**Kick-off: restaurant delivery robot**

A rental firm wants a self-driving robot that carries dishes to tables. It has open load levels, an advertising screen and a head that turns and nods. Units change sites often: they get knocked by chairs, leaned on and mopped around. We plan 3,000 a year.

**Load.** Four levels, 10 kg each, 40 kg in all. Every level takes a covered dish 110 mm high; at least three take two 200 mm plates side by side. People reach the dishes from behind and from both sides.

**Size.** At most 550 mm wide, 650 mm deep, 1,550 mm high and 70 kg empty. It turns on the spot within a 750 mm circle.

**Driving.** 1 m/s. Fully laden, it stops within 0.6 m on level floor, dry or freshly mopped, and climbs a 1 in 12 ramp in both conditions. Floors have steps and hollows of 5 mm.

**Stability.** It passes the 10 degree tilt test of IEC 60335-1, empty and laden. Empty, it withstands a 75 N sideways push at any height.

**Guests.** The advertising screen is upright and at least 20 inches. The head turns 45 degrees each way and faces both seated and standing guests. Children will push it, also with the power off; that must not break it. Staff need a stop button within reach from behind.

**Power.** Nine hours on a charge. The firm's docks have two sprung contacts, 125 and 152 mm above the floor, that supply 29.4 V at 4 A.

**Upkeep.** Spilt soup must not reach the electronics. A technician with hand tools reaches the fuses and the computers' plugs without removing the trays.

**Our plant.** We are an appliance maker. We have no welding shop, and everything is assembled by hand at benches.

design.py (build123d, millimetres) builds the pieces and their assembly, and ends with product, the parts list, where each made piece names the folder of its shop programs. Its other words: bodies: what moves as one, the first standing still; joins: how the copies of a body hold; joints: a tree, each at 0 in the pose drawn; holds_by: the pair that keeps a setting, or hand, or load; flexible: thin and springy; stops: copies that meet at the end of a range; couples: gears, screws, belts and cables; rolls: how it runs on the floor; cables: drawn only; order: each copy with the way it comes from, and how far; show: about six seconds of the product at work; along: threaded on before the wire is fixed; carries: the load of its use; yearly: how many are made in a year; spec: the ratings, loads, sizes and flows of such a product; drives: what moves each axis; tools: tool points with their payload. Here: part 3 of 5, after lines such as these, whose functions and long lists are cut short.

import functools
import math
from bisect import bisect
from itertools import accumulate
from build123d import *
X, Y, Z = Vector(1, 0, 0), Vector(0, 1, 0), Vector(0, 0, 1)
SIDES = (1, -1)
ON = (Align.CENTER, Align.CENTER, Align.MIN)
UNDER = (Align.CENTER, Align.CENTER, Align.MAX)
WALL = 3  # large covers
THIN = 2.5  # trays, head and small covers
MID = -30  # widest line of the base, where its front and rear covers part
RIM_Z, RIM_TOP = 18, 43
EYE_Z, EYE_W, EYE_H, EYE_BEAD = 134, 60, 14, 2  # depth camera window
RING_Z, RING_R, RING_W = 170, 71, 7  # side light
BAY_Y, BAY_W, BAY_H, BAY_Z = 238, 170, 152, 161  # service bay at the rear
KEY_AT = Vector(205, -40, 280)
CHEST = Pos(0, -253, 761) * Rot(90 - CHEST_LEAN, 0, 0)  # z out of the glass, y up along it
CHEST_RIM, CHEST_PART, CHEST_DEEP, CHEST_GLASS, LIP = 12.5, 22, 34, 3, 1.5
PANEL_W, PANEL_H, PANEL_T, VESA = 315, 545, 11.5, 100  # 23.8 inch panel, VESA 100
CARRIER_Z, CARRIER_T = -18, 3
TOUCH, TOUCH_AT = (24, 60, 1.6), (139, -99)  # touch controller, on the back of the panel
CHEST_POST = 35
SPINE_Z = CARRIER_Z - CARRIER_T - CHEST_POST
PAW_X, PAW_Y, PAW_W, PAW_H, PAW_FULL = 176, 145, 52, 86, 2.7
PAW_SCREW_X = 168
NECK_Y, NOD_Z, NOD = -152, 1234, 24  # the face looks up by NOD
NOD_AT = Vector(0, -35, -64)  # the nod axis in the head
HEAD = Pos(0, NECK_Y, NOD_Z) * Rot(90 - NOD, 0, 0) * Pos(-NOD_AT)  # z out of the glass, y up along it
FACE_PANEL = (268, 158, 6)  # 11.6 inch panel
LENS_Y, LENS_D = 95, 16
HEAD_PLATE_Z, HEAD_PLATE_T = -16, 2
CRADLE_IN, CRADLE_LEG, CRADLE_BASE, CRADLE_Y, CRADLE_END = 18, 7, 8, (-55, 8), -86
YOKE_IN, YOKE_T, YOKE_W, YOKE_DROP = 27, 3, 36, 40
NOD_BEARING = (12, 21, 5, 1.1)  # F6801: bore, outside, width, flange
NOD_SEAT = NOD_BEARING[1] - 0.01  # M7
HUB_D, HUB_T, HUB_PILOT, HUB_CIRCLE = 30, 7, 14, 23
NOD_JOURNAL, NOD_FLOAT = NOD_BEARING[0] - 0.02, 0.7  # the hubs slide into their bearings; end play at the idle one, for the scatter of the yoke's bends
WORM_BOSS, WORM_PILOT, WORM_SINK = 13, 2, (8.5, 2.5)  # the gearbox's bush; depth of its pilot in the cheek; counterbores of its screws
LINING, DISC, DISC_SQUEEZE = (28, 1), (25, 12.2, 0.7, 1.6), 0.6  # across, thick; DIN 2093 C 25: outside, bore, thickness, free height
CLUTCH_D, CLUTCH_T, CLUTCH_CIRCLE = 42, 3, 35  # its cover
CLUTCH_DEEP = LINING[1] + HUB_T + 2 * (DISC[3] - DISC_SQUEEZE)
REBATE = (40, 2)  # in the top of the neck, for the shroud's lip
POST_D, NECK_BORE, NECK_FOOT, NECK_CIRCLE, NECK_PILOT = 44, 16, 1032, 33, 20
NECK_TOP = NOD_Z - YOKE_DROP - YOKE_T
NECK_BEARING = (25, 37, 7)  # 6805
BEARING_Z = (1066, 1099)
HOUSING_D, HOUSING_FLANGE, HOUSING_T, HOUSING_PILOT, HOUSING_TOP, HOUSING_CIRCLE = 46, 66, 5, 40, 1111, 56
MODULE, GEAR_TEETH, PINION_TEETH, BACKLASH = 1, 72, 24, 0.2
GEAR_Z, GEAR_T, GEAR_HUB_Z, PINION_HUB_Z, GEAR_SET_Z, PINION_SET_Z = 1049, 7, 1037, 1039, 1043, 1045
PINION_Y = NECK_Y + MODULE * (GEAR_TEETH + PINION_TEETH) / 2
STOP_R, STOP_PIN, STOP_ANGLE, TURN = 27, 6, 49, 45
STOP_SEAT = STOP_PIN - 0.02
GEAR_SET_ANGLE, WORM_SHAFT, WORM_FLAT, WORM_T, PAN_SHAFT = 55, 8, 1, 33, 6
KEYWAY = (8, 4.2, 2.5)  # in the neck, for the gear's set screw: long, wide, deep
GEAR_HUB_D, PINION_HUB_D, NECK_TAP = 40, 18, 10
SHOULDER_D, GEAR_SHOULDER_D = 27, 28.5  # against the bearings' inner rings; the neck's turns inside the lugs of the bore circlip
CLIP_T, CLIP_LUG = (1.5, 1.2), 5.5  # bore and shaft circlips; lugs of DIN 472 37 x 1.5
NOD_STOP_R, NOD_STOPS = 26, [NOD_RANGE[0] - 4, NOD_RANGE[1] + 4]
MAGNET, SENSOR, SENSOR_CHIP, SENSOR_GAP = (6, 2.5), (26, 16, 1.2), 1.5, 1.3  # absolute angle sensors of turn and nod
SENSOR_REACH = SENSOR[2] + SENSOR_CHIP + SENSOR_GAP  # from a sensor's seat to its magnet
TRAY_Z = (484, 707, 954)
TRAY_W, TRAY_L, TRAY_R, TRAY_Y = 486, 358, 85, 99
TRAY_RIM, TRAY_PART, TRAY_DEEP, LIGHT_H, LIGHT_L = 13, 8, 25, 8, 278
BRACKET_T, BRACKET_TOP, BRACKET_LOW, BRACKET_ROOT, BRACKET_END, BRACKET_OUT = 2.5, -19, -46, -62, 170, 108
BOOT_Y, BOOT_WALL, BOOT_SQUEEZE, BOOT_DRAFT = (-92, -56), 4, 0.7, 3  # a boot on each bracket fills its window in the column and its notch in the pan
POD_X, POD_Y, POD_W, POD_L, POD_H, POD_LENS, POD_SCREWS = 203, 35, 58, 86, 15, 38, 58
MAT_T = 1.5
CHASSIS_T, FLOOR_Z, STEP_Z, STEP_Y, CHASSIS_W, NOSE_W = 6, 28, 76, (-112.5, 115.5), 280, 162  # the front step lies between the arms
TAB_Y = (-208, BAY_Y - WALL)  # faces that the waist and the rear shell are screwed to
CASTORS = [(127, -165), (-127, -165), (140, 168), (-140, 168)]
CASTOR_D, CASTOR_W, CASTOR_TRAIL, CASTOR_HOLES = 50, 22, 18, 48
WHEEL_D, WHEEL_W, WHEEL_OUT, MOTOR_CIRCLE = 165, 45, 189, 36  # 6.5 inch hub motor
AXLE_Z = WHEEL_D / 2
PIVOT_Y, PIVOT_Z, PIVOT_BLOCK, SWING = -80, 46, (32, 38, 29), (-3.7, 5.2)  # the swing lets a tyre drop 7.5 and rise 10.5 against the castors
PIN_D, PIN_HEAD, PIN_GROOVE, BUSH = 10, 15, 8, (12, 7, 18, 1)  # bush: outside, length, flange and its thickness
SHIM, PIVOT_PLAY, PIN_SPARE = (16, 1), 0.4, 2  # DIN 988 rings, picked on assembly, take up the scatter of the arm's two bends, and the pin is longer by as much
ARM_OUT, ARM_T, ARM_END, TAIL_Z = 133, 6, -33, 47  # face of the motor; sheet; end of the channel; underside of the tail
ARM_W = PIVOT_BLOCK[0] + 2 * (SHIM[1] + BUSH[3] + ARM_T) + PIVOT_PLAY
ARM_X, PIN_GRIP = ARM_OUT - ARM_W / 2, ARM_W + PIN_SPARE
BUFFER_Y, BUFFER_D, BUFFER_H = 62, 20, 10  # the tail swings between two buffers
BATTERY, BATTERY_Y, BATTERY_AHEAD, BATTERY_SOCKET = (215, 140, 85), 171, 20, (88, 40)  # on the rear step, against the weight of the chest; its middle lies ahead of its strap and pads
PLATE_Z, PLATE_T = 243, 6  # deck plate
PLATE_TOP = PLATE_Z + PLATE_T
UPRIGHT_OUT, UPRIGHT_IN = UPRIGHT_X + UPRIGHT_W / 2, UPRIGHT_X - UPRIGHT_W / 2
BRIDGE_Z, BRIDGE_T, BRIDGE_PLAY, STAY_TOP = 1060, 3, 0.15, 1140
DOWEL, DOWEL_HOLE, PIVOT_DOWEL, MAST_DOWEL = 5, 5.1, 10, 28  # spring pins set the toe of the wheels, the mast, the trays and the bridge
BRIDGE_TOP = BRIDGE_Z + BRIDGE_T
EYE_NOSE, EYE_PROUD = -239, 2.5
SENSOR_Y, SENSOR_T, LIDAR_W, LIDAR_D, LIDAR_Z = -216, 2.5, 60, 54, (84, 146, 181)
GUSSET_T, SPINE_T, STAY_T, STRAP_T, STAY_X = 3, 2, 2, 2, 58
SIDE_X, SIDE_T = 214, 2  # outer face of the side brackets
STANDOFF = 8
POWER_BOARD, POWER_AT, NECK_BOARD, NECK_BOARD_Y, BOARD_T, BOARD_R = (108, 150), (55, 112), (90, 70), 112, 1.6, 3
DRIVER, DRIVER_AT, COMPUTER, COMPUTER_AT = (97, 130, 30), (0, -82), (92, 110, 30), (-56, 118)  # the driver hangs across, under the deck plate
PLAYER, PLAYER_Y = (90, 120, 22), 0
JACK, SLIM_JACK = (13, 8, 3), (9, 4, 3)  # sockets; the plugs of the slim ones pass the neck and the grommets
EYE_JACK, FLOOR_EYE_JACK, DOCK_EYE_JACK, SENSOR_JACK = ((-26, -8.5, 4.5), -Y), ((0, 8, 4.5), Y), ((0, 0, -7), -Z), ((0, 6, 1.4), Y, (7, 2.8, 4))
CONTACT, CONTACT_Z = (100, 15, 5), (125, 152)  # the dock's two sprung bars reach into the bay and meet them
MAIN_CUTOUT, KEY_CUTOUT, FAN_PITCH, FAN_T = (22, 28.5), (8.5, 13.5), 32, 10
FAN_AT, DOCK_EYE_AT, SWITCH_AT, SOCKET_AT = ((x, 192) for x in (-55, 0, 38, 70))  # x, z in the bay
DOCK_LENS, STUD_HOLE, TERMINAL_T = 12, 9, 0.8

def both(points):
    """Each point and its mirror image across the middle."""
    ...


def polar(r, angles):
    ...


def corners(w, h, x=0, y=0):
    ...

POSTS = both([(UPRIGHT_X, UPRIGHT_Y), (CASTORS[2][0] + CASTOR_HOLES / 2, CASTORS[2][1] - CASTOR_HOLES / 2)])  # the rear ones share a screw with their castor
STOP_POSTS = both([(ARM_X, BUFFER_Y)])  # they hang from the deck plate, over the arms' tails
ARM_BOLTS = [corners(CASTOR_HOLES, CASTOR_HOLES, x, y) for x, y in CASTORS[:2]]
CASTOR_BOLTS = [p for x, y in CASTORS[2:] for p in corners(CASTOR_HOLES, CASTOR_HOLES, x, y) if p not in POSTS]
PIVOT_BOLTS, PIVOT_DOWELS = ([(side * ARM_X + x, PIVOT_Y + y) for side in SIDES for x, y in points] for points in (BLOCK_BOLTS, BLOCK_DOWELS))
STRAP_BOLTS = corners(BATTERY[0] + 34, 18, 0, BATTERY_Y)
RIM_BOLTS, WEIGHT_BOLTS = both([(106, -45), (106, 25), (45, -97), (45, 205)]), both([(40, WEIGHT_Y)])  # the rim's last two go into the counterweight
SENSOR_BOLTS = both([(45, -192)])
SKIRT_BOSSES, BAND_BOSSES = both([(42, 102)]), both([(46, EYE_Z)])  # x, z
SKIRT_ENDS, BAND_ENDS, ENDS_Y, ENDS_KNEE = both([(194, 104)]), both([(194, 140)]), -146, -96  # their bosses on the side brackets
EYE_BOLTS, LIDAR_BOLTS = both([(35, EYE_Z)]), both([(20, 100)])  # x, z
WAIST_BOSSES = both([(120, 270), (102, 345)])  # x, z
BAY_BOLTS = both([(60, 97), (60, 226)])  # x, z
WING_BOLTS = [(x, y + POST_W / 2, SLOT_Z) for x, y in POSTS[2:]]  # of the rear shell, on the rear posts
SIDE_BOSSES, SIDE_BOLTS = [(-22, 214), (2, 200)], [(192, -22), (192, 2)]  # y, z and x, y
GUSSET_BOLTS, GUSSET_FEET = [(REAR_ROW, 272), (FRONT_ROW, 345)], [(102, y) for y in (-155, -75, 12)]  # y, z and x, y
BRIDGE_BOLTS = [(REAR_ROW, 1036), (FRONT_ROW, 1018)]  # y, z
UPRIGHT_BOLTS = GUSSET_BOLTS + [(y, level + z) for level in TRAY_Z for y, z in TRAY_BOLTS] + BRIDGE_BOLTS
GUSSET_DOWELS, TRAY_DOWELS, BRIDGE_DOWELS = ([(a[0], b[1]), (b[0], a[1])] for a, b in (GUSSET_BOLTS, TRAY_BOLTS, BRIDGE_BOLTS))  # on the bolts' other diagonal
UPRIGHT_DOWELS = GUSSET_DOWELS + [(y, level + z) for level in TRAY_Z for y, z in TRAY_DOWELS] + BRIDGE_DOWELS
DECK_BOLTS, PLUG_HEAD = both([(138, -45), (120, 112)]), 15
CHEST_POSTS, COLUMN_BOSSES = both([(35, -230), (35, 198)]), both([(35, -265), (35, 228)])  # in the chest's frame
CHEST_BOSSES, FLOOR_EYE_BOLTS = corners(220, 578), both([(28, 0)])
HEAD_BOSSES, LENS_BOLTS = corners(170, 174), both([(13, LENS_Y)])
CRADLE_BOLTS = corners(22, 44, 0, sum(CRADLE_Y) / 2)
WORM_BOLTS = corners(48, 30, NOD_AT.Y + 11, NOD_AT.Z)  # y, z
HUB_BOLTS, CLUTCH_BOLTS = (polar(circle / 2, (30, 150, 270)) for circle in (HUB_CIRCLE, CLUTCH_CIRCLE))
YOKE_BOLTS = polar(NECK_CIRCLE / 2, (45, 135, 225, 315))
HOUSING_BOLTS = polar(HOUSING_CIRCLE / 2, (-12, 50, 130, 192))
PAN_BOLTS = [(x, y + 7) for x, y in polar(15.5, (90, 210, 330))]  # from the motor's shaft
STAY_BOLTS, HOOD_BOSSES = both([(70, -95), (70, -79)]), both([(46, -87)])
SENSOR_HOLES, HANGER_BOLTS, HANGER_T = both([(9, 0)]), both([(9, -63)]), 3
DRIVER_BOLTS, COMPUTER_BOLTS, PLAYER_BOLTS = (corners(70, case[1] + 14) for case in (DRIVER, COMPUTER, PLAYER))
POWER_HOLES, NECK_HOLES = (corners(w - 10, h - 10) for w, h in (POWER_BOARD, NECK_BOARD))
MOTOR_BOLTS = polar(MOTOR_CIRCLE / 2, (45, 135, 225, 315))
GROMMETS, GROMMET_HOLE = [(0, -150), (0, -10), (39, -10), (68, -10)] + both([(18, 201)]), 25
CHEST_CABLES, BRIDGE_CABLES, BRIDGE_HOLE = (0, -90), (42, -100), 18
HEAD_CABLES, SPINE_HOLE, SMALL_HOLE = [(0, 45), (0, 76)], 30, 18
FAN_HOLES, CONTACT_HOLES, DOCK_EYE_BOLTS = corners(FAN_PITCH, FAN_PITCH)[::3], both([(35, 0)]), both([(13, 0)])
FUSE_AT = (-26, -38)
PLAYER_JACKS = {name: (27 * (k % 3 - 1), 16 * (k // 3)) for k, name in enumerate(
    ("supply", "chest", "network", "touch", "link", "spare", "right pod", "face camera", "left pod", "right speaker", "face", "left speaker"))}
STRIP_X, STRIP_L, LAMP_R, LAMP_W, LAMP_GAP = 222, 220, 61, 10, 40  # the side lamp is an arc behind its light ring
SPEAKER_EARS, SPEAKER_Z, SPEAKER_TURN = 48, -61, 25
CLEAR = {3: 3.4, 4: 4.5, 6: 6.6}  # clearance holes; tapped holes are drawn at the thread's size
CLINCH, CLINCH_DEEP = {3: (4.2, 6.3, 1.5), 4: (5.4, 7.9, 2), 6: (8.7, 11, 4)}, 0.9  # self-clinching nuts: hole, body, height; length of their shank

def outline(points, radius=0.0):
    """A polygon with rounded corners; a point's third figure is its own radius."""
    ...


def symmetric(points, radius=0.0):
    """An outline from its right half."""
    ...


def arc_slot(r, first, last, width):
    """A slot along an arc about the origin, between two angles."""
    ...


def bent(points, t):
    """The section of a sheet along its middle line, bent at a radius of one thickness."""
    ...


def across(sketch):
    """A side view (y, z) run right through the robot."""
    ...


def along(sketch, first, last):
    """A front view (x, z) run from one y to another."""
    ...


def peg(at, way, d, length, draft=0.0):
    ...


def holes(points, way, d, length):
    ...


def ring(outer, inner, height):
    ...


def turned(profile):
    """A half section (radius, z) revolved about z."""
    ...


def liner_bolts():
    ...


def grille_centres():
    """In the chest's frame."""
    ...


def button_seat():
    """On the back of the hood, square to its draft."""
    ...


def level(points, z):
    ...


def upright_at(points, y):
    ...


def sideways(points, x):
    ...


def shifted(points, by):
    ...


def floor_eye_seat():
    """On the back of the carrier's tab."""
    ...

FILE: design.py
def cheek_section(side):
    """An extruded angle, as (x, z, corner radius) in the head's frame."""
    top, out = HEAD_PLATE_Z - HEAD_PLATE_T, CRADLE_IN + CRADLE_LEG
    return [(side * x, z, r) for x, z, r in ((2, top, 1), (out, top, 1), (out, CRADLE_END, 1), (CRADLE_IN, CRADLE_END, 1), (CRADLE_IN, top - CRADLE_BASE, 2), (2, top - CRADLE_BASE, 1))]


def cheek(side, pilot=0):
    """The seat of its bearing ends at a wall as thick as pilot."""
    with BuildPart() as part:
        add(along(outline(cheek_section(side)), *CRADLE_Y))
        add(peg(NOD_AT + side * X * (CRADLE_IN + pilot), side * X, NOD_SEAT, CRADLE_LEG), mode=Mode.SUBTRACT)
        add(holes(level(CRADLE_BOLTS, HEAD_PLATE_Z - HEAD_PLATE_T), -Z, 4, CRADLE_BASE), mode=Mode.SUBTRACT)
    return part.part


def make_idle_cheek():
    with BuildPart() as part:
        add(cheek(-1))
        add(peg(NOD_AT + Z * NOD_STOP_R, -X, STOP_SEAT, 30), mode=Mode.SUBTRACT)
    return part.part


def make_motor_cheek():
    """The gearbox's bush is piloted in line with the bearing; its screws have plain heads and only clamp it."""
    with BuildPart() as part:
        add(cheek(1, WORM_PILOT))
        add(peg(NOD_AT, X, WORM_BOSS + 0.02, 30), mode=Mode.SUBTRACT)
        with Locations(*[Plane(p, z_dir=X) for p in sideways(WORM_BOLTS, CRADLE_IN + CRADLE_LEG)]):
            CounterBoreHole(CLEAR[4] / 2, WORM_SINK[0] / 2, WORM_SINK[1], CRADLE_LEG)
    return part.part


def make_contact_bar():
    with BuildPart() as bar:
        Box(*CONTACT, align=ON)
        with Locations(*CONTACT_HOLES, (0, 0)):  # the middle one takes the stud of the lead
            Hole(1.5)
    return bar.part

# ================================================================ turned pieces; half sections as (radius, z) but for the neck
def chamfered(profile):
    """A point's third figure is the size of its chamfer."""
    points = []
    for before, p, after in zip(profile[-1:] + profile[:-1], profile, profile[1:] + profile[:1]):
        here = Vector(p[:2])
        ends = [here + (Vector(q[:2]) - here).normalized() * p[2] for q in (before, after)] if len(p) > 2 else [here]
        points += [(round(e.X, 3), round(e.Y, 3)) for e in ends]
    return points


def pin_section():
    r, groove = PIN_D / 2 - 0.04, PIN_GRIP + 1.05  # runs in the bushes with 0.08 of play
    return chamfered([(0, -3), (PIN_HEAD / 2, -3, 0.6), (PIN_HEAD / 2, 0), (r, 0), (r, PIN_GRIP), (PIN_GROOVE / 2, PIN_GRIP), (PIN_GROOVE / 2, groove), (r, groove),
                      (r, groove + 2.5, 0.8), (0, groove + 2.5)])


def make_pivot_pin():
    return turned(pin_section())


def housing_section():
    """z = 0 on the bridge. Seat H7 for two 6805; groove for a DIN 472 circlip 37 x 1.5."""
    seat, floor, clip, top = NECK_BEARING[1] / 2, BEARING_Z[0] - BRIDGE_TOP, BEARING_Z[1] + NECK_BEARING[2] - BRIDGE_TOP, HOUSING_TOP - BRIDGE_TOP
    return chamfered([(seat - 2, -BRIDGE_T), (HOUSING_PILOT / 2, -BRIDGE_T, 0.5), (HOUSING_PILOT / 2, 0), (HOUSING_FLANGE / 2, 0), (HOUSING_FLANGE / 2, HOUSING_T, 0.5), (HOUSING_D / 2, HOUSING_T),
                      (HOUSING_D / 2, top, 0.5), (seat, top, 0.5), (seat, clip + 1.6), (seat + 1, clip + 1.6), (seat + 1, clip), (seat, clip), (seat, floor), (seat - 2, floor)])


def make_neck_housing():
    with BuildPart() as housing:
        add(turned(housing_section()))
        with Locations(*HOUSING_BOLTS):
            Hole(CLEAR[4] / 2)
    return housing.part


def spacer_section():
    r, height = NECK_BEARING[1] / 2, BEARING_Z[1] - BEARING_Z[0] - NECK_BEARING[2]
    return chamfered([(r - 2, 0), (r - 0.1, 0), (r - 0.1, height, 0.3), (r - 2, height)])


def make_bearing_spacer():
    return turned(spacer_section())


def neck_section():
    """z = 0 under the yoke. Journal for two 6805; groove for a DIN 471 circlip 25 x 1.2."""
    r, foot, clip = NECK_BEARING[0] / 2, NECK_FOOT - NECK_TOP, GEAR_HUB_Z - NECK_TOP
    seat, post = BEARING_Z[1] + NECK_BEARING[2] - NECK_TOP, HOUSING_TOP + 2 - NECK_TOP
    return chamfered([(NECK_BORE / 2, foot), (r, foot, 0.8), (r, clip - 1.3), (11.95, clip - 1.3), (11.95, clip), (r, clip), (r, seat), (SHOULDER_D / 2, seat), (SHOULDER_D / 2, post),
                      (POST_D / 2, post, 1), (POST_D / 2, -REBATE[1], 0.5), (REBATE[0] / 2, -REBATE[1]), (REBATE[0] / 2, 0, 0.3), (NECK_PILOT / 2, 0), (NECK_PILOT / 2, YOKE_T, 0.5), (NECK_BORE / 2, YOKE_T)])


def make_neck_tube():
    with BuildPart() as neck:
        add(turned(neck_section()))
        add([Rot(0, 0, -GEAR_SET_ANGLE) * hole for hole in holes(level(YOKE_BOLTS, 0), -Z, 4, NECK_TAP)], mode=Mode.SUBTRACT)
        with BuildSketch(Plane((NECK_BEARING[0] / 2, 0, GEAR_SET_Z - NECK_TOP), Z, X)):  # the gear's set screw stands in it as a key
            SlotOverall(*KEYWAY[:2])
        extrude(amount=-KEYWAY[2], mode=Mode.SUBTRACT)
    return neck.part


def teeth(count):
    """Involute teeth of 20 degrees, the first on +x."""
    pitch = MODULE * count / 2
    base, tip, root = pitch * math.cos(math.radians(20)), pitch + MODULE, pitch - 1.25 * MODULE

    def flank(r, side, k):
        roll = [math.tan(a) - a for a in (math.radians(20), math.acos(min(base / r, 1)))]
        return polar(r, [360 * k / count + side * math.degrees((math.pi * MODULE - BACKLASH) / (4 * pitch) + roll[0] - roll[1])])[0]

    edges = []
    for k in range(count):
        edges += [Edge.make_three_point_arc(*[flank(r, side, k) for r in (root, pitch, tip)]) for side in SIDES]
        edges.append(Edge.make_three_point_arc(flank(tip, -1, k), *polar(tip, [360 * k / count]), flank(tip, 1, k)))
        edges.append(Edge.make_three_point_arc(flank(root, 1, k), *polar(root, [360 * (k + 0.5) / count]), flank(root, -1, k + 1)))
    return Face(Wire(edges))


def gear_section():
    """The blank; z = 0 under the teeth."""
    bore, tip, low, high = NECK_BEARING[0] / 2 + 0.015, MODULE * (GEAR_TEETH / 2 + 1), GEAR_HUB_Z - GEAR_Z, BEARING_Z[0] - GEAR_Z
    return chamfered([(bore, low), (GEAR_HUB_D / 2, low, 0.5), (GEAR_HUB_D / 2, 0), (tip, 0), (tip, GEAR_T), (GEAR_SHOULDER_D / 2, GEAR_T), (GEAR_SHOULDER_D / 2, high), (bore, high, 0.4)])


def pinion_section():
    bore, tip, low = PAN_SHAFT / 2 + 0.01, MODULE * (PINION_TEETH / 2 + 1), PINION_HUB_Z - GEAR_Z
    return chamfered([(bore, low), (PINION_HUB_D / 2, low, 0.5), (PINION_HUB_D / 2, 0), (tip, 0), (tip, GEAR_T + 0.5), (bore, GEAR_T + 0.5, 0.4)])


def toothed(section, count):
    tip = max(r for r, _ in section)
    with BuildPart() as wheel:
        extrude(teeth(count), max(z for r, z in section if r == tip), dir=Z)
        Hole(tip - 3.5 * MODULE)
        add(turned([(min(r, tip - 3 * MODULE), z) for r, z in section]))
    return wheel.part


def make_neck_gear():
    with BuildPart() as gear:
        add(toothed(gear_section(), GEAR_TEETH))
        add(peg((0, 0, GEAR_SET_Z - GEAR_Z), (*polar(1, [GEAR_SET_ANGLE])[0], 0), 4, GEAR_HUB_D / 2), mode=Mode.SUBTRACT)
        add(peg((0, -STOP_R, 0), Z, STOP_SEAT, GEAR_T), mode=Mode.SUBTRACT)
    return gear.part


def make_pinion():
    with BuildPart() as pinion:
        add(toothed(pinion_section(), PINION_TEETH))
        add(peg((0, 0, PINION_SET_Z - GEAR_Z), Y, 4, PINION_HUB_D / 2), mode=Mode.SUBTRACT)
    return pinion.part


def hub_section(bore, end, flange, play=0.0):
    """z = 0 on the yoke's leg; the journal carries an F6801, and its shoulder stands off it by play."""
    face = CRADLE_IN + CRADLE_LEG + NOD_BEARING[3] + play - YOKE_IN - YOKE_T
    return chamfered([(bore / 2, end), (NOD_JOURNAL / 2, end, 0.5), (NOD_JOURNAL / 2, face), (HUB_PILOT / 2, face), (HUB_PILOT / 2, flange[0][1]), *flange, (bore / 2, flange[-1][1])])


def nod_hub_section():
    """Its flange runs on the lining, and its boss guides the disc springs. Drilled for the broach."""
    (d, low), guide = LINING, DISC[1] / 2 - 0.1
    flange = [(d / 2, low), (d / 2, low + HUB_T, 0.5), (guide, low + HUB_T), (guide, CLUTCH_DEEP + CLUTCH_T, 0.5)]
    return hub_section(WORM_SHAFT - 2 * WORM_FLAT, CRADLE_IN + WORM_PILOT + 0.5 - YOKE_IN - YOKE_T, flange)


def d_bore():
    with BuildSketch() as sketch:
        Circle(WORM_SHAFT / 2 + 0.02)
        split(bisect_by=Plane((0, WORM_SHAFT / 2 - WORM_FLAT + 0.02, 0), X, Y), keep=Keep.BOTTOM)
    return sketch.sketch


def make_nod_hub():
    """The flat of its bore carries the torque; the set screw takes up the play."""
    with BuildPart() as part:
        add(turned(nod_hub_section()))
        extrude(d_bore(), 20, both=True, mode=Mode.SUBTRACT)
        add(peg((0, 0, LINING[1] + HUB_T / 2), Y, 4, HUB_D), mode=Mode.SUBTRACT)
    return part.part


def idle_hub_section():
    """Its end holds the magnet of the nod's angle sensor."""
    return hub_section(MAGNET[0] + 0.02, WORM_T - CRADLE_IN + SENSOR_REACH - YOKE_IN - YOKE_T, [(HUB_D / 2, 0), (HUB_D / 2, HUB_T, 0.5)], NOD_FLOAT)


def make_idle_hub():
    with BuildPart() as hub:
        add(turned(idle_hub_section()))
        with Locations(*HUB_BOLTS):
            Hole(CLEAR[3] / 2)
    return hub.part


def clutch_section():
    """z = 0 on the yoke's leg; screwed home, its depth sets the springs' squeeze."""
    bore, eye, top = LINING[0] / 2 + 0.3, DISC[1] / 2 + 0.15, CLUTCH_DEEP + CLUTCH_T
    return chamfered([(bore, 0, 0.4), (CLUTCH_D / 2, 0), (CLUTCH_D / 2, top, 0.5), (eye, top), (eye, CLUTCH_DEEP), (bore, CLUTCH_DEEP)])


def make_clutch_cover():
    with BuildPart() as cover:
        add(turned(clutch_section()))
        with Locations(*CLUTCH_BOLTS):
            Hole(CLEAR[3] / 2)
    return cover.part


# ================================================================ circuit boards
def bare_board(size, fixing):
    with BuildPart() as board:
        with BuildSketch():
            RectangleRounded(*size, BOARD_R)
            with Locations(*fixing):
                Circle(1.6, mode=Mode.SUBTRACT)
        extrude(amount=BOARD_T)
    return board.part


def make_power_board():
    with BuildPart() as board:
        add(bare_board(POWER_BOARD, POWER_HOLES))
        with Locations(FUSE_AT):  # peg of the fuse holder
            Hole(1.2)
    return board.part


def make_neck_board():
    return bare_board(NECK_BOARD, NECK_HOLES)


# ================================================================ bought units
def make_motor_stator():
    """z = 0 on the arm, z along the axle: flange, axle, two bearings and the wound core with 27 teeth."""
    with BuildPart() as stator:
        add(turned(chamfered([(4.5, -ARM_T), (8, -ARM_T, 0.5), (8, 0), (24, 0), (24, 10), (8.5, 10), (8.5, 12), (20, 12), (20, 20), (8.5, 20), (8.5, 46), (20, 46), (20, 53), (0, 53), (0, 6), (4.5, 6)])))
        with BuildSketch(Plane.XY.offset(22)):
            Circle(38)
            with PolarLocations(46, 27):
                Rectangle(20, 6)
        extrude(amount=22)
        add(holes(level(MOTOR_BOLTS, 0), Z, 6, 10), mode=Mode.SUBTRACT)
    return stator.part


def make_motor_rotor():
    """A drum with 30 magnets."""
    inner, outer = WHEEL_OUT - WHEEL_W - ARM_OUT, WHEEL_OUT - ARM_OUT
    with BuildPart() as rotor:
        add(turned([(10, inner), (66, inner), (66, outer - 3), (48, outer - 3), (40, outer), (0, outer), (0, 53.2), (20.05, 53.2), (20.05, 46), (60, 46), (60, 20), (20.05, 20), (20.05, 11.8), (10, 11.8)]))
        with BuildSketch(Plane.XY.offset(22)):
            with PolarLocations(58.8, 30):
                Rectangle(3, 10)
        extrude(amount=22)
    return rotor.part


def make_tyre():
    inner, r = WHEEL_OUT - WHEEL_W - ARM_OUT, WHEEL_D / 2
    tread = [(r - d, inner + z + dz) for z in (13, 29) for d, dz in ((0, 0), (2, 0.5), (2, 2.5), (0, 3))]
    return turned([(66, inner), (r, inner, 8), *tread, (r, inner + WHEEL_W, 8), (66, inner + WHEEL_W)])


def make_castor_plate():
    with BuildPart() as plate:
        with BuildSketch():
            RectangleRounded(CASTOR_HOLES + 12, CASTOR_HOLES + 12, 5)
            with GridLocations(CASTOR_HOLES, CASTOR_HOLES, 2, 2):
                Circle(3.1, mode=Mode.SUBTRACT)
        extrude(amount=-2)
        add(turned([(0, -2), (14.5, -2), (18.5, -6), (4, -6), (4, -12.1), (6, -12.1), (4, -14), (0, -14)]))  # upper race and king pin
    return plate.part


def castor_axle():
    return Plane((0, CASTOR_TRAIL, CASTOR_D / 2 - STEP_Z + CHASSIS_T), z_dir=X)


def make_castor_fork():
    axle = castor_axle().origin
    with BuildPart() as fork:
        add(along(bent([(-13.5, -60), (-13.5, -11), (13.5, -11), (13.5, -60)], 2), -30, 40))
        add(across(outline([(-20, -9), (-20, -16), (axle.Y - 4, axle.Z - 9, 8), (axle.Y + 10, axle.Z - 6, 8), (20, -9)])), mode=Mode.INTERSECT)
        add(turned([(0, -10), (20, -10), (18.5, -6), (0, -6)]))  # lower race
        Hole(4.1)
        with Locations(castor_axle()):
            Cylinder(3, 38)
        for side in SIDES:  # bolt head and nut
            with BuildSketch(castor_axle().offset(side * 14.5)):
                RegularPolygon(5, 6, major_radius=False)
            extrude(amount=side * 4)
    return fork.part


def make_castor_wheel():
    r, half = CASTOR_D / 2, CASTOR_W / 2
    side = [(3.1, 12.3), (7.5, 12.3), (7.5, 4), (16.5, 4), (16.5, half), (r, half, 3.5)]
    return turned(side + [(p[0], -p[1], *p[2:]) for p in side[::-1]])


def make_bush():
    outside, length, flange, t = BUSH
    return turned(chamfered([(PIN_D / 2, t, 0.3), (flange / 2, t), (flange / 2, 0), (outside / 2, 0), (outside / 2, t - length, 0.4), (PIN_D / 2, t - length)]))


def make_shim():
    return ring(SHIM[0], PIN_D, SHIM[1])


def make_buffer():
    return turned([(0, 0), (BUFFER_D / 2, 0), (BUFFER_D / 2, BUFFER_H, 1), (0, BUFFER_H)])


def grommet_for(hole, panel):
    """Pushed in from above until its barb springs out."""
    r = hole / 2
    return turned([(r - 2, -2.5), (r - 0.7, -2.5), (r + 0.6, 0), (r, 0), (r, panel), (r + 1.5, panel), (r + 1.5, panel + 1.5, 0.6), (r - 2, panel + 1.5, 0.6)])


def make_deck_grommet():
    return grommet_for(GROMMET_HOLE, PLATE_T)


def make_bridge_grommet():
    return grommet_for(BRIDGE_HOLE, BRIDGE_T)


def make_spine_grommet():
    return grommet_for(SPINE_HOLE, SPINE_T)


def make_small_grommet():
    return grommet_for(SMALL_HOLE, HEAD_PLATE_T)


def make_well_plug():
    return turned([(0, -7), (5.3, -7), (5.8, -5), (5.8, 0), (PLUG_HEAD / 2, 0), (PLUG_HEAD / 2, MAT_T - 0.2, 0.5), (0, MAT_T - 0.2)])


def make_battery():
    with BuildPart() as pack:
        with Locations((0, -BATTERY_AHEAD, 0)):
            Box(*BATTERY, align=ON)
        fillet(pack.edges(), 4)
        with Locations((*BATTERY_SOCKET, BATTERY[2])):  # keyed socket
            Box(18, 10, 12)
    return pack.part


def jack(at, way, size=SLIM_JACK, x_dir=X):
    """A socket that stands out of a face."""
    w, h, out = size
    return Plane(at, x_dir, way).location * Solid.make_box(w, h, out, Plane((-w / 2, -h / 2, 0)))


def boxed(size, bolts, fins, jacks):
    """A finned case on two feet, with a socket for each lead; fins is the y of their middle and their length."""
    w, length, h = size
    with BuildPart() as case:
        with Locations((0, 0, 5)):
            Box(w, length, h - 5, align=ON)
        fillet(case.edges().filter_by(Axis.Z), 3)
        for side in SIDES:
            with Locations((0, side * (length / 2 + 3), 0)):
                Box(w - 8, 16, 2, align=ON)
            with Locations((0, side * (length / 2 - 3), 0)):
                Box(w - 8, 4, 5, align=ON)
        with Locations((0, fins[0], h)):
            with GridLocations(9, 0, 8, 1):
                Box(5, fins[1], 6, mode=Mode.SUBTRACT)
        add([jack(*row) for row in jacks.values()])
        with Locations(*bolts):
            Hole(CLEAR[4] / 2)
    return case.part


def driver_jacks():
    w, length, h = DRIVER
    ends = {name: ((x, end * length / 2, h / 2 + 1), end * Y, JACK) for name, x, end in (("right motor", 0, 1), ("left motor", 0, -1), ("supply", 22, 1))}
    return ends | {name: ((w / 2, y, h / 2 + 1), X, SLIM_JACK, Y) for name, y in (("halt", 7), ("can", -7))}


def computer_jacks():
    rows = {-1: ("network", "floor camera", "depth camera", "lidar", "can"), 1: ("spare", "wake", "link", "supply", "dock camera")}
    return {name: ((16 * (k - 2), end * COMPUTER[1] / 2, COMPUTER[2] / 2 + 1), end * Y, JACK) for end, names in rows.items() for k, name in enumerate(names)}


def player_jacks():
    """On its back, facing the hatch."""
    return {name: ((x, y, PLAYER[2]), Z, JACK) for name, (x, y) in PLAYER_JACKS.items()}


def make_wheel_driver():
    return boxed(DRIVER, DRIVER_BOLTS, (0, DRIVER[1] - 20), driver_jacks())


def make_computer():
    return boxed(COMPUTER, COMPUTER_BOLTS, (0, COMPUTER[1] - 20), computer_jacks())


def make_player():
    return boxed(PLAYER, PLAYER_BOLTS, (-32, 44), player_jacks())


def make_lidar():
    low, neck, top = LIDAR_Z
    r = LIDAR_D / 2
    with BuildPart() as lidar:
        with Locations((0, 0, low)):
            Box(LIDAR_W, LIDAR_W, neck - low, align=ON)
        fillet(lidar.edges().filter_by(Axis.Z), 4)
        add(turned([(0, neck), (r, neck), (r, neck + 8), (r - 1, neck + 8), (r - 3, top - 5), (r - 1, top - 5), (r - 1, top, 1.5), (0, top)]))
        add(peg((0, LIDAR_W / 2, neck - 14), Y, 10, 6))  # socket
        add(holes(upright_at(LIDAR_BOLTS, -LIDAR_W / 2), Y, 4, 8), mode=Mode.SUBTRACT)
    return lidar.part


def make_depth_camera():
    """z = 0 on the bracket; two lenses and the projector between them."""
    nose = SENSOR_Y - SENSOR_T - EYE_NOSE
    with BuildPart() as camera:
        with BuildSketch():
            RectangleRounded(80, 17, 3)
        extrude(amount=12)
        with BuildSketch():
            SlotOverall(EYE_W, EYE_H)
        extrude(amount=nose)
        with BuildSketch(Plane.XY.offset(nose)):
            with GridLocations(EYE_W - EYE_H, 0, 2, 1):
                Circle(4)
                Circle(2.5, mode=Mode.SUBTRACT)
            RectangleRounded(16, 9, 1)
            Circle(2.5, mode=Mode.SUBTRACT)
        extrude(amount=-1, mode=Mode.SUBTRACT)
        add(jack(*EYE_JACK))
        add(holes([(x, 0, 0) for x, _ in EYE_BOLTS], Z, 3, 6), mode=Mode.SUBTRACT)
    return camera.part


def make_floor_camera():
    """Looks down and ahead through the notch under the chest."""
    with BuildPart() as camera:
        Box(68, 16, 9, align=ON)
        with Locations((0, -8, 0)):
            Box(EYE_W - 7, 15, 9, align=ON)
        add(holes(both([(18, -15.5, 4.5)]) + [(0, -15.5, 4.5)], Y, 5, 1), mode=Mode.SUBTRACT)
        add(jack(*FLOOR_EYE_JACK))
        add(holes(level(FLOOR_EYE_BOLTS, 0), Z, 3, 6), mode=Mode.SUBTRACT)
    return camera.part


def make_dock_camera():
    """Looks astern out of the bay, at the dock's marker; z = 0 on the inside of the wall."""
    with BuildPart() as camera:
        Box(34, 14, 7, align=UNDER)
        add([turned([(0, 0), (DOCK_LENS / 2, 0), (DOCK_LENS / 2, WALL + 2, 1), (0, WALL + 2)]), jack(*DOCK_EYE_JACK)])
        add(holes(level(DOCK_EYE_BOLTS, 0), -Z, 3, 6), mode=Mode.SUBTRACT)
    return camera.part


def make_angle_sensor():
    with BuildPart() as sensor:
        Box(*SENSOR, align=ON)
        Box(5, 4, SENSOR[2] + SENSOR_CHIP, align=ON)
        add(jack(*SENSOR_JACK))
        with Locations(*SENSOR_HOLES):
            Hole(1.6)
    return sensor.part


def make_magnet():
    with BuildPart() as magnet:
        Cylinder(MAGNET[0] / 2, MAGNET[1], align=ON)
        chamfer(magnet.edges().filter_by(GeomType.CIRCLE), 0.2)
    return magnet.part


def make_touch_controller():
    with BuildPart() as board:
        Box(*TOUCH, align=UNDER)
        Box(10, 10, TOUCH[2] + 1, align=UNDER)
        add(jack((-TOUCH[0] / 2, 0, -1.75), -X, (9, 3, 3), Y))
    return board.part


def make_face_camera():
    top, r = -HEAD_PLATE_Z, LENS_D / 2
    with BuildPart() as camera:
        Box(34, 14, 7, align=ON)
        add(turned([(0, 0), (r, 0), (r, top), (r - 1.5, top), (3, top - 1.5), (2.5, top - 1.5), (1.5, top - 0.7), (0, top - 0.7)]))
        add(holes([(x, 0, 0) for x, _ in LENS_BOLTS], Z, 3, 6), mode=Mode.SUBTRACT)
    return camera.part


def make_tray_camera():
    """z = 0 on the floor of the pod; the dome hangs below."""
    r = POD_LENS / 2
    with BuildPart() as camera:
        add([turned([(0, 3), (r + 1.5, 3), (r + 1.5, 0), (r, 0), (r, -9, 6.5), (0, -9)]), jack((0, 0, 3), Z)])
    return camera.part


def make_chest_panel():
    with BuildPart() as panel:
        Box(PANEL_W, PANEL_H, PANEL_T, align=UNDER)
        back = CARRIER_Z + CHEST_GLASS
        add(holes(level(corners(VESA, VESA), back), Z, 10, 5))
        add(holes(level(corners(VESA, VESA), back), Z, 4, 8), mode=Mode.SUBTRACT)
        with Locations((*CHEST_CABLES, back)):  # socket
            Box(30, 10, 5, align=ON)
    return panel.part


def make_face_panel():
    with BuildPart() as panel:
        Box(*FACE_PANEL, align=UNDER)
        add(jack((*HEAD_CABLES[0], -FACE_PANEL[2]), -Z))
    return panel.part


def make_speaker():
    with BuildPart() as speaker:
        add(turned([(0, -3), (5, -5), (17, 0), (20, 0), (20, -3), (13, -9), (13, -18), (0, -18)]))
        with BuildSketch():
            SlotOverall(SPEAKER_EARS + 7, 9)
            Circle(19, mode=Mode.SUBTRACT)
            with GridLocations(SPEAKER_EARS, 0, 2, 1):
                Circle(1.6, mode=Mode.SUBTRACT)
        extrude(amount=-1.5)
    return speaker.part


def make_light_strip():
    with BuildPart() as strip:
        Box(8, STRIP_L, 1, align=ON)
        add([jack((0, end * (STRIP_L / 2 - 5), 2), end * Y, (6, 4, 5)) for end in SIDES])
        with GridLocations(0, 20, 1, 11):
            Box(5, 5, 2.5, align=ON)
    return strip.part


def make_side_lamp():
    """About the middle of its arc, which is open toward -x."""
    sweep = 180 - LAMP_GAP - 5
    with BuildPart() as lamp:
        extrude(arc_slot(LAMP_R, -sweep, sweep, LAMP_W), BOARD_T, dir=Z)
        with PolarLocations(LAMP_R, 15, -sweep, 2 * sweep, endpoint=True):
            Box(5, 5, 2 * BOARD_T, align=ON)
        add(jack((LAMP_R, 0, 0), -Z))
    return lamp.part


def make_turn_motor():
    """z = 0 on its face, the shaft toward +z; gearbox, motor and encoder lie 7 off the shaft."""
    with BuildPart() as motor:
        with Locations((0, -7)):
            add(turned([(0, 0), (18.5, 0), (18.5, -26.5), (17.25, -26.5), (17.25, -57.3, 2), (5, -57.3), (5, -59.8), (16, -59.8), (16, -61.4), (7, -61.4), (7, -70.3), (0, -70.3)]))
        with Locations((0, -18, -61.4)):  # plug
            Box(15, 6, 6, align=UNDER)
        Cylinder(6, 6, align=ON)
        Cylinder(PAN_SHAFT / 2 + 0.03, 12, mode=Mode.SUBTRACT)
        add(holes([(x, -y, 0) for x, y in PAN_BOLTS], -Z, 3, 4), mode=Mode.SUBTRACT)
    return motor.part


def flatted_shaft(d, flat, length, flat_length):
    with BuildPart() as shaft:
        add(turned(chamfered([(0, -5.9), (d / 2, -5.9), (d / 2, length, 0.5), (0, length)])))
        with Locations((0, d / 2, length)):
            Box(d, 2 * flat, flat_length, align=UNDER, mode=Mode.SUBTRACT)
    return shaft.part


def make_turn_shaft():
    return flatted_shaft(PAN_SHAFT, 0.5, 21, 12)


def make_nod_motor():
    """z = 0 on its face, the shaft toward +z; motor and encoder lie toward +x."""
    with BuildPart() as motor:
        with Locations((11, 0)):
            Box(58, 40, WORM_T, align=UNDER)
        fillet(motor.edges().filter_by(Axis.Z), 3)
        add([peg((40, 0, -WORM_T / 2), X, 31.5, 52), peg((92, 0, -WORM_T / 2), X, 28, 7), jack((99, 0, -WORM_T / 2), X, x_dir=Y)])
        Cylinder(WORM_BOSS / 2, 1, align=ON)
        Cylinder(WORM_SHAFT / 2 + 0.03, 12, mode=Mode.SUBTRACT)
        add(holes([(y - NOD_AT.Y, z - NOD_AT.Z, 0) for y, z in WORM_BOLTS], -Z, 4, 6), mode=Mode.SUBTRACT)
        add(holes([(0, x, -WORM_T) for x, _ in SENSOR_HOLES], Z, 3, 6), mode=Mode.SUBTRACT)
    return motor.part


def make_nod_shaft():
    return flatted_shaft(WORM_SHAFT, WORM_FLAT, 20, 18.5)


def make_clutch_lining():
    return ring(LINING[0], HUB_PILOT + 0.2, LINING[1])


def make_disc_spring():
    """Unloaded, and so drawn into what it presses; z = 0 on its inner edge."""
    outside, bore, t, high = DISC
    return turned([(bore / 2, 0), (outside / 2, high - t), (outside / 2, high), (bore / 2, t)])


def make_neck_bearing_inner():
    return ring(28.8, NECK_BEARING[0], NECK_BEARING[2])


def make_neck_bearing_outer():
    _, outside, width = NECK_BEARING
    return turned(chamfered([(14.45, 0.3), (16.3, 0.3), (16.3, 0), (outside / 2, 0, 0.3), (outside / 2, width, 0.3), (16.3, width), (16.3, width - 0.3), (14.45, width - 0.3)]))


def make_nod_bearing_inner():
    bore, _, width, flange = NOD_BEARING
    return turned([(bore / 2, flange - width), (7.45, flange - width), (7.45, flange), (bore / 2, flange)])


def make_nod_bearing_outer():
    _, outside, width, flange = NOD_BEARING
    return turned(chamfered([(7.5, flange - width), (outside / 2, flange - width, 0.3), (outside / 2, 0), (outside / 2 + 1, 0), (outside / 2 + 1, flange), (7.5, flange)]))


def open_ring(outer, inner, t, gap, lugs=0.0):
    """A circlip; lugs is the radius that its two plier holes lie on."""
    with BuildPart() as clip:
        with BuildSketch():
            Circle(outer / 2)
            Circle(inner / 2, mode=Mode.SUBTRACT)
            Rectangle(gap, outer, align=(Align.CENTER, Align.MAX), mode=Mode.SUBTRACT)
            if lugs:
                with Locations(*both([(gap / 2 + 1, -math.sqrt(lugs ** 2 - (gap / 2 + 1) ** 2))])):
                    Circle(2)
                    Circle(1, mode=Mode.SUBTRACT)
        extrude(amount=t)
    return clip.part


def make_bore_circlip():
    groove = NECK_BEARING[1] + 2
    return open_ring(groove, groove - 2 * 3.6, CLIP_T[0], 6, groove / 2 - CLIP_LUG + 2)


def make_shaft_circlip():
    return open_ring(29.5, 23.9, CLIP_T[1], 4, 14.2)


def make_e_clip():
    return open_ring(16, PIN_GROOVE, 1, 6.5)


def make_stop_pin():
    return turned(chamfered([(0, 0), (STOP_PIN / 2, 0, 0.6), (STOP_PIN / 2, 12, 0.6), (0, 12)]))


def spring_pin(length):
    """Without its slit"""
    return turned(chamfered([(1.5, 0), (DOWEL / 2, 0, 0.6), (DOWEL / 2, length, 0.6), (1.5, length)]))


def make_pivot_dowel():
    return spring_pin(PIVOT_DOWEL)


def make_mast_dowel():
    return spring_pin(MAST_DOWEL)


def make_ring_terminal():
    with BuildPart() as terminal:
        with BuildSketch():
            Circle(3.2)
            Rectangle(7, 3, align=(Align.MIN, Align.CENTER))
            Circle(1.6, mode=Mode.SUBTRACT)
        extrude(amount=TERMINAL_T)
        add(peg((6, 0, 1.8), X, 4, 6))  # crimped barrel
    return terminal.part


def make_stop_body():
    with BuildPart() as body:
        add(turned([(0, -10), (8, -10), (8, 0), (10, 0), (10, 5), (6.6, 5), (6.6, -1), (0, -1)]))
        with Locations((0, 0, -10)):  # contact blocks
            Box(11, 11, 18, align=UNDER)
    return body.part


def make_stop_head():
    return turned([(0, 3), (6.55, 3), (6.55, 13), (15, 13, 1.5), (15, 27, 7), (0, 27)])


def hexagon(flats, bore, height):
    with BuildPart() as part:
        with BuildSketch():
            RegularPolygon(flats / 2, 6, major_radius=False)
            Circle(bore / 2, mode=Mode.SUBTRACT)
        extrude(amount=height)
    return part.part


def make_stop_nut():
    return hexagon(19, 16, 4)


def switch_housing(w, length, deep, panel):
    """For a cut-out of w x length; wedges at its ends snap behind the panel."""
    end = length / 2 - 0.15
    with BuildPart() as housing:
        Box(length + 2, w + 2.5, 2, align=ON)
        Box(2 * end, w - 0.3, deep, align=UNDER)
        add(along(symmetric([(end, -deep + 2), (end + 0.65, -panel - 0.3), (end + 0.65, -panel), (end, -panel)]), -w / 5, w / 5))
        with Locations((0, 0, -4)):
            Box(length - 2.3, w - 1.7, 8, align=ON, mode=Mode.SUBTRACT)
        add(peg((0, 0.5 - w / 2, 1), Y, 1.3, w - 1), mode=Mode.SUBTRACT)
        with Locations(*both([(length / 4, 0, -deep)])):  # tabs
            Box(0.8, w / 3.5, 8, align=UNDER)
    return housing.part


def switch_rocker(w, length):
    r = length / 2 - 2
    with BuildPart() as rocker:
        add(along(outline([(-r, -0.5), (r, -0.5), (r, 2 + 0.28 * r), (0, 2.4), (-r, 2.4)]), 1 - w / 2, w / 2 - 1))
        add(peg((0, 0.55 - w / 2, 1), Y, 1.2, w - 1.1))
    return rocker.part


def make_main_switch():
    return switch_housing(*MAIN_CUTOUT, 17, WALL)


def make_main_rocker():
    return switch_rocker(*MAIN_CUTOUT)


def make_wake_switch():
    return switch_housing(*KEY_CUTOUT, 11, THIN)


def make_wake_rocker():
    return switch_rocker(*KEY_CUTOUT)


def make_charge_socket():
    return turned([(0, -18), (2, -18), (2, -14), (6, -14), (6, 0), (6.9, 0), (6.9, 2), (3.15, 2), (3.15, -8), (1.2, -8), (1.2, 1), (0, 1)])


def make_socket_nut():
    return hexagon(14, 12, 4.3)


def make_fan_frame():
    with BuildPart() as frame:
        with BuildSketch():
            RectangleRounded(40, 40, 3)
            Circle(18.7, mode=Mode.SUBTRACT)
            with GridLocations(FAN_PITCH, FAN_PITCH, 2, 2):
                Circle(1.75, mode=Mode.SUBTRACT)
        extrude(amount=FAN_T)
        with BuildSketch():
            Circle(10.5)
            with PolarLocations(14.5, 3):
                Rectangle(10, 3)
        extrude(amount=2)
        add(turned([(0, 0), (1.5, 0), (1.5, 6), (2.5, 6), (2.5, 7), (0, 7)]))  # spindle
    return frame.part


def make_fan_rotor():
    with BuildPart() as rotor:
        add(turned([(1.55, 2.3), (10.5, 2.3), (10.5, 9.5), (0, 9.5), (0, 7.1), (2.6, 7.1), (2.6, 5.9), (1.55, 5.9)]))
        with PolarLocations(13.7, 7):
            with Locations((0, 0, 6)):
                Box(8, 8, 0.8, rotation=(40, 0, 0))
    return rotor.part


# ================================================================ fasteners
HEADS = {"ISO7380": {3: (5.7, 1.65), 4: (7.6, 2.2), 6: (10.5, 3.3)}, "ISO4762": {3: (5.5, 3), 6: (10, 6)}, "ISO10642": {6: (13.44, 3.72)}, "ISO4026": {4: (4, 0)},
         "TAPPING": {2.9: (5.5, 2.4), 4.2: (8, 3.5)}}  # across, high


def screw_size(name):
    kind, size = name.split()
    return kind, *(float(n) for n in size.lstrip("M").split("x"))


def make_screw(name):
    kind, d, length = screw_size(name)
    across_head, high = HEADS[kind][d]
    r, rim = d / 2, across_head / 2
    tip = [(0, -length), (0.1 * d, -length), (r, 0.8 * d - length)] if kind == "TAPPING" else [(0, -length), (0.38 * d, -length), (r, 0.12 * d - length)]
    head = {"ISO7380": [(r, 0), (rim, 0), (rim, 0.4 * high, 0.3 * high), (0.42 * rim, high), (0, high)], "ISO4762": [(r, 0), (rim, 0), (rim, high, 0.1 * d), (0, high)],
            "ISO10642": [(r, -high), (rim, 0), (0, 0)], "ISO4026": [(r, 0), (0, 0)], "TAPPING": [(r, 0), (rim, 0), (rim, high, 0.45 * high), (0, high)]}[kind]
    with BuildPart() as screw:
        add(turned(tip + head))
        with BuildSketch(Plane.XY.offset(head[-1][1])):
            RegularPolygon({"ISO4762": 0.42, "ISO4026": 0.25}.get(kind, 0.31) * d, 6, major_radius=False)
        extrude(amount=-0.4 * d, mode=Mode.SUBTRACT)
    return screw.part


def make_lock_nut():
    with BuildPart() as nut:
        add(hexagon(10, 6, 5.2))
        add(turned([(3, 5.2), (4.7, 5.2), (4, 7), (3, 7)]))
    return nut.part


def make_fan_nut():
    return hexagon(5.5, 3, 2.4)

def clinch_nut(d):
    hole, body, high = CLINCH[d]
    return turned([(d / 2, -CLINCH_DEEP), (hole / 2, -CLINCH_DEEP), (hole / 2, 0), (body / 2, 0), (body / 2, high), (d / 2, high)])


def make_clinch_nut():
    return clinch_nut(4)


def make_large_clinch_nut():
    return clinch_nut(6)


def make_small_clinch_nut():
    return clinch_nut(3)


def make_chest_post():
    return hexagon(10, 6, CHEST_POST)


def make_standoff():
    with BuildPart() as standoff:
        add(hexagon(5.5, 3, STANDOFF))
        add(peg((0, 0, -4), Z, 3, 6))
    return standoff.part


# ================================================================ places
def facing(at, way, x_dir=None):
    return Location(Plane(at, x_dir, way) if x_dir else Plane(at, z_dir=way))


def seats(points, way, frame=Location()):
    """Places of screws whose heads look that way."""
    return [frame * facing(p, way) for p in points]


def pairs(place):
    return [p for side in SIDES for p in place(side)]


AXLES = [facing((side * ARM_OUT, 0, AXLE_Z), side * X, side * Y) for side in SIDES]
PINS = [facing((side * (ARM_OUT - ARM_W), PIVOT_Y, PIVOT_Z), side * X, side * Y) for side in SIDES]
BUSHES = pairs(lambda side: [facing((side * ARM_X + way * (ARM_W / 2 - ARM_T), PIVOT_Y, PIVOT_Z), -way * X) for way in SIDES])  # their flanges lie inside the channel
SHIMS = pairs(lambda side: [facing((side * ARM_X + way * PIVOT_BLOCK[0] / 2, PIVOT_Y, PIVOT_Z), way * X) for way in SIDES])
SWIVELS = [Pos(x, y, STEP_Z - CHASSIS_T) for x, y in CASTORS]
POWER = Pos(*POWER_AT, PLATE_TOP + STANDOFF)
WHEEL_DRIVER, NAVIGATOR = facing((*DRIVER_AT, PLATE_Z), -Z, Y), Pos(*COMPUTER_AT, PLATE_TOP)
DEPTH_EYE, DOCK_EYE = facing((0, SENSOR_Y - SENSOR_T, EYE_Z), -Y, X), facing((DOCK_EYE_AT[0], BAY_Y - WALL, DOCK_EYE_AT[1]), Y, X)
SIDE_LAMPS = [facing((side * SIDE_X, MID, RING_Z), side * X, Y) for side in SIDES]
STUDS = [facing((0, BAY_Y, z), -Y, X) for z in CONTACT_Z]  # the lead is clamped metal to metal, clear of the wall
SPINE_BACK = CHEST * Pos(0, 0, SPINE_Z - SPINE_T) * Rot(0, 180, 0)
NECK_PCB = SPINE_BACK * Pos(0, NECK_BOARD_Y, STANDOFF)
DISPLAY_COMPUTER = SPINE_BACK * Pos(0, PLAYER_Y)
CARRIER = CHEST * Pos(0, 0, CARRIER_Z)
FLOOR_EYE, TOUCH_BOARD = CARRIER * floor_eye_seat(), CHEST * Pos(*TOUCH_AT, -CHEST_GLASS - PANEL_T)
PAWS = [CHEST * Pos(side * PAW_X, PAW_Y) * Rot(0, 0, 90 - 90 * side) for side in SIDES]
SPEAKERS = [CHEST * Pos(x, y, SPEAKER_Z) * Rot(0, 0, 90 + math.copysign(SPEAKER_TURN, x)) for x, y in grille_centres()]
TRAYS = [Pos(0, 0, z) for z in TRAY_Z]
TRAY_SIDES = [Pos(0, TRAY_Y, z) * Rot(0, 0, 90 - 90 * side) for z in TRAY_Z for side in SIDES]
BOOTS = [Pos(0, sum(BOOT_Y) / 2, z) * Rot(0, 0, 90 - 90 * side) for z in TRAY_Z for side in SIDES]
PODS = [Pos(side * POD_X, POD_Y, TRAY_Z[-1] - TRAY_DEEP) for side in SIDES]
STAYS = [Pos(0, HOOD_BOSSES[0][1]) * Rot(0, 0, 90 - 90 * side) for side in SIDES]
NECK = Pos(0, NECK_Y)
PINION = Pos(0, PINION_Y, GEAR_Z) * Rot(0, 0, 180 / PINION_TEETH)
HUBS = [facing((side * (YOKE_IN + YOKE_T), NECK_Y, NOD_Z), side * X, side * Y) for side in SIDES]
ANGLE_SENSORS = [Pos(0, PINION_Y, PINION_HUB_Z - SENSOR_REACH), HEAD * facing(NOD_AT + X * (CRADLE_IN - WORM_T), -X, Z)]
STOP_PINS = [NECK * Pos(0, -STOP_R, BRIDGE_TOP - 12.5), HEAD * facing(NOD_AT + Z * NOD_STOP_R - X * (CRADLE_IN + 0.5), -X)]
NOD_BEARINGS = [hub * Pos(0, 0, CRADLE_IN + CRADLE_LEG - YOKE_IN - YOKE_T) for hub in HUBS]
DISC_SPRINGS = [HUBS[0] * Pos(0, 0, (LINING[1] + HUB_T + CLUTCH_DEEP) / 2) * Rot(angle, 0, 0) for angle in (180, 0)]  # inner edge to inner edge
BUTTON = Location(button_seat())
MAIN_SWITCH, SOCKET = (facing((x, BAY_Y, z), Y, X) for x, z in (SWITCH_AT, SOCKET_AT))
WAKE_SWITCH = Pos(KEY_AT) * Rot(0, 0, 90)
FAN = facing((FAN_AT[0], BAY_Y - WALL, FAN_AT[1]), -Y, X)
SMALL_GROMMETS = [HEAD * Pos(x, y, HEAD_PLATE_Z - HEAD_PLATE_T) for x, y in HEAD_CABLES]
FRAME_BOLTS = {"gusset": (GUSSET_BOLTS, GUSSET_T), "bridge": (BRIDGE_BOLTS, BRIDGE_PLAY + BRIDGE_T)}  # y and z, and how far their heads lie outside the uprights
TAP, LONG_TAP, SMALL_TAP = "TAPPING 4.2x13", "TAPPING 4.2x16", "TAPPING 2.9x9.5"
HANDS = list(enumerate(zip(("right", "left"), SIDES), 1))

# What each set of fasteners holds: its size and its places.
FIXINGS = {
    "castors": ("ISO7380 M6x8", seats(level(CASTOR_BOLTS, STEP_Z - CHASSIS_T - 2), -Z)),
    **{f"{hand} castor": ("ISO7380 M6x8", seats(level(ARM_BOLTS[k - 1], STEP_Z - ARM_T - 2), -Z)) for k, (hand, _) in HANDS},
    "pivot blocks": ("ISO7380 M6x35", seats(level(PIVOT_BOLTS, FLOOR_Z + PIVOT_BLOCK[2]), Z)),
    "right motor": ("ISO4762 M6x12", seats(level(MOTOR_BOLTS, -ARM_T), -Z, AXLES[0])),
    "left motor": ("ISO4762 M6x12", seats(level(MOTOR_BOLTS, -ARM_T), -Z, AXLES[1])),
    "post feet": ("ISO7380 M6x20", seats(level(POSTS[:2], STEP_Z - CHASSIS_T) + level(POSTS[2:], STEP_Z - CHASSIS_T - 2), -Z)),
    "post heads": ("ISO7380 M6x20", seats(level(POSTS, PLATE_TOP), Z)),
    "stop posts": ("ISO7380 M6x20", seats(level(STOP_POSTS, PLATE_TOP), Z)),
    "gusset feet": ("ISO7380 M6x10", seats(level(both(GUSSET_FEET), PLATE_TOP + GUSSET_T), Z)),
    **{f"{name} bolts": ("ISO7380 M6x40", pairs(lambda side: seats(sideways(points, side * (UPRIGHT_OUT + out)), side * X))) for name, (points, out) in FRAME_BOLTS.items()},
    **{f"{name} nuts": ("ISO7040 M6", pairs(lambda side: seats(sideways(points, side * UPRIGHT_IN), -side * X))) for name, (points, _) in FRAME_BOLTS.items()},
    **{f"{hand} brackets": ("ISO7380 M6x35", seats(sideways(UPRIGHT_BOLTS[2:-2], side * (UPRIGHT_OUT + BRACKET_T)), side * X)) for _, (hand, side) in HANDS},
    **{f"{name} dowels": ("Mast dowel", pairs(lambda side: seats(sideways(points, side * UPRIGHT_IN), side * X))) for name, points in (("mast", UPRIGHT_DOWELS[:-2]), ("bridge", BRIDGE_DOWELS))},
    "pivot dowels": ("Pivot dowel", seats(level(PIVOT_DOWELS, FLOOR_Z - CHASSIS_T), Z)),
    "counterweight": ("ISO10642 M6x20", seats(level(WEIGHT_BOLTS, STEP_Z), Z)),
    "strap": ("ISO7380 M4x6", seats(level(STRAP_BOLTS, STEP_Z + STRAP_T), Z)),
    "sensor bracket": ("ISO7380 M4x12", seats(level(SENSOR_BOLTS, STEP_Z - CHASSIS_T), -Z)),
    "lidar": ("ISO7380 M4x8", seats(upright_at(LIDAR_BOLTS, SENSOR_Y - SENSOR_T), -Y)),
    "depth camera": ("ISO7380 M3x6", seats(upright_at(EYE_BOLTS, SENSOR_Y), Y)),
    "right cover": (TAP, seats(sideways(SIDE_BOSSES, SIDE_X - SIDE_T), -X)),
    "left cover": (TAP, seats(sideways(SIDE_BOSSES, SIDE_T - SIDE_X), X)),
    "side brackets": ("ISO7380 M4x10", seats(level(both(SIDE_BOLTS), PLATE_TOP), Z)),
    "driver": ("ISO7380 M4x6", seats(level(DRIVER_BOLTS, 2), Z, WHEEL_DRIVER)),
    "computer": ("ISO7380 M4x6", seats(level(COMPUTER_BOLTS, 2), Z, NAVIGATOR)),
    "power standoffs": ("Standoff", seats(level(POWER_HOLES, -STANDOFF), Z, POWER)),
    "power board": ("ISO7380 M3x6", seats(level(POWER_HOLES, BOARD_T), Z, POWER)),
    "deck cover": ("ISO7380 M4x8", seats(level(DECK_BOLTS, PLATE_TOP + THIN), Z)),
    "player": ("ISO7380 M4x6", seats(level(PLAYER_BOLTS, 2), Z, DISPLAY_COMPUTER)),
    "neck standoffs": ("Standoff", seats(level(NECK_HOLES, -STANDOFF), Z, NECK_PCB)),
    "neck board": ("ISO7380 M3x6", seats(level(NECK_HOLES, BOARD_T), Z, NECK_PCB)),
    "housing": ("ISO7380 M4x10", seats(level(HOUSING_BOLTS, BRIDGE_TOP + HOUSING_T), Z, NECK)),
    "turn motor": ("ISO7380 M3x6", seats(level(shifted(PAN_BOLTS, (0, PINION_Y)), BRIDGE_Z), -Z)),
    "liner": ("ISO7380 M4x10", seats(liner_bolts()[0], -Y)),
    "liner ends": ("ISO7380 M3x6", seats(liner_bolts()[1], -Y)),
    "band": (TAP, seats(upright_at(BAND_BOSSES, SENSOR_Y), Y)),
    "skirt": (TAP, seats(upright_at(SKIRT_BOSSES, SENSOR_Y), Y)),
    "band ends": (TAP, seats(upright_at(BAND_ENDS, ENDS_Y + SIDE_T), Y)),
    "skirt ends": (TAP, seats(upright_at(SKIRT_ENDS, ENDS_Y + SIDE_T), Y)),
    "waist foot": (LONG_TAP, seats(upright_at(WAIST_BOSSES[:2], TAB_Y[0] + PLATE_T), Y)),
    "waist": (TAP, seats(upright_at(WAIST_BOSSES[2:], TAB_Y[0] + GUSSET_T), Y)),
    "contacts": ("ISO7380 M3x6", seats([(x, BAY_Y - WALL, z) for z in CONTACT_Z for x, _ in CONTACT_HOLES], -Y)),
    "studs": ("Standoff", STUDS),
    "terminals": ("ISO7380 M3x6", [stud * Pos(0, 0, STANDOFF + TERMINAL_T) for stud in STUDS]),
    "dock camera": ("ISO7380 M3x8", seats(level(DOCK_EYE_BOLTS, WALL), Z, DOCK_EYE)),
    "fan": ("ISO7380 M3x16", seats(level(FAN_HOLES, -WALL), -Z, FAN)),
    "fan nuts": ("ISO4032 M3", seats(level(FAN_HOLES, FAN_T), Z, FAN)),
    "rear shell": ("ISO7380 M4x8", seats(upright_at(BAY_BOLTS, BAY_Y), Y)),
    "wings": ("ISO7380 M4x10", seats([(x, y + THIN, z) for x, y, z in WING_BOLTS], Y)),
    "rim": ("ISO7380 M4x10", seats(level(RIM_BOLTS, RIM_Z), -Z)),
    "speakers": (SMALL_TAP, [p for speaker in SPEAKERS for p in seats(both([(SPEAKER_EARS / 2, 0, -1.5)]), -Z, speaker)]),
    "column front": (TAP, seats(level(COLUMN_BOSSES, 0), Z, SPINE_BACK)),
    "carrier": ("ISO7380 M6x12", seats(level(CHEST_POSTS, 0), Z, CARRIER)),
    "panel": ("ISO7380 M4x8", seats(level(corners(VESA, VESA), -CARRIER_T), -Z, CARRIER)),
    "floor camera": ("ISO7380 M3x8", seats(level(FLOOR_EYE_BOLTS, -CARRIER_T), -Z, FLOOR_EYE)),
    "chest back": (LONG_TAP, seats(level(CHEST_BOSSES, -CARRIER_T - THIN), -Z, CARRIER)),
    "paws": (TAP, seats(both([(PAW_SCREW_X, PAW_Y, -CHEST_DEEP - THIN)]), -Z, CHEST)),
    "chest": ("ISO7380 M6x12", seats(level(CHEST_POSTS, 0), Z, SPINE_BACK)),
    "hood": (TAP, seats(level(HOOD_BOSSES, STAY_TOP - STAY_T), -Z)),
    "stays": ("ISO7380 M4x8", seats(level(STAY_BOLTS, BRIDGE_Z), -Z)),
    "yoke": ("ISO7380 M4x10", seats(level(YOKE_BOLTS, NECK_TOP + YOKE_T), Z, NECK)),
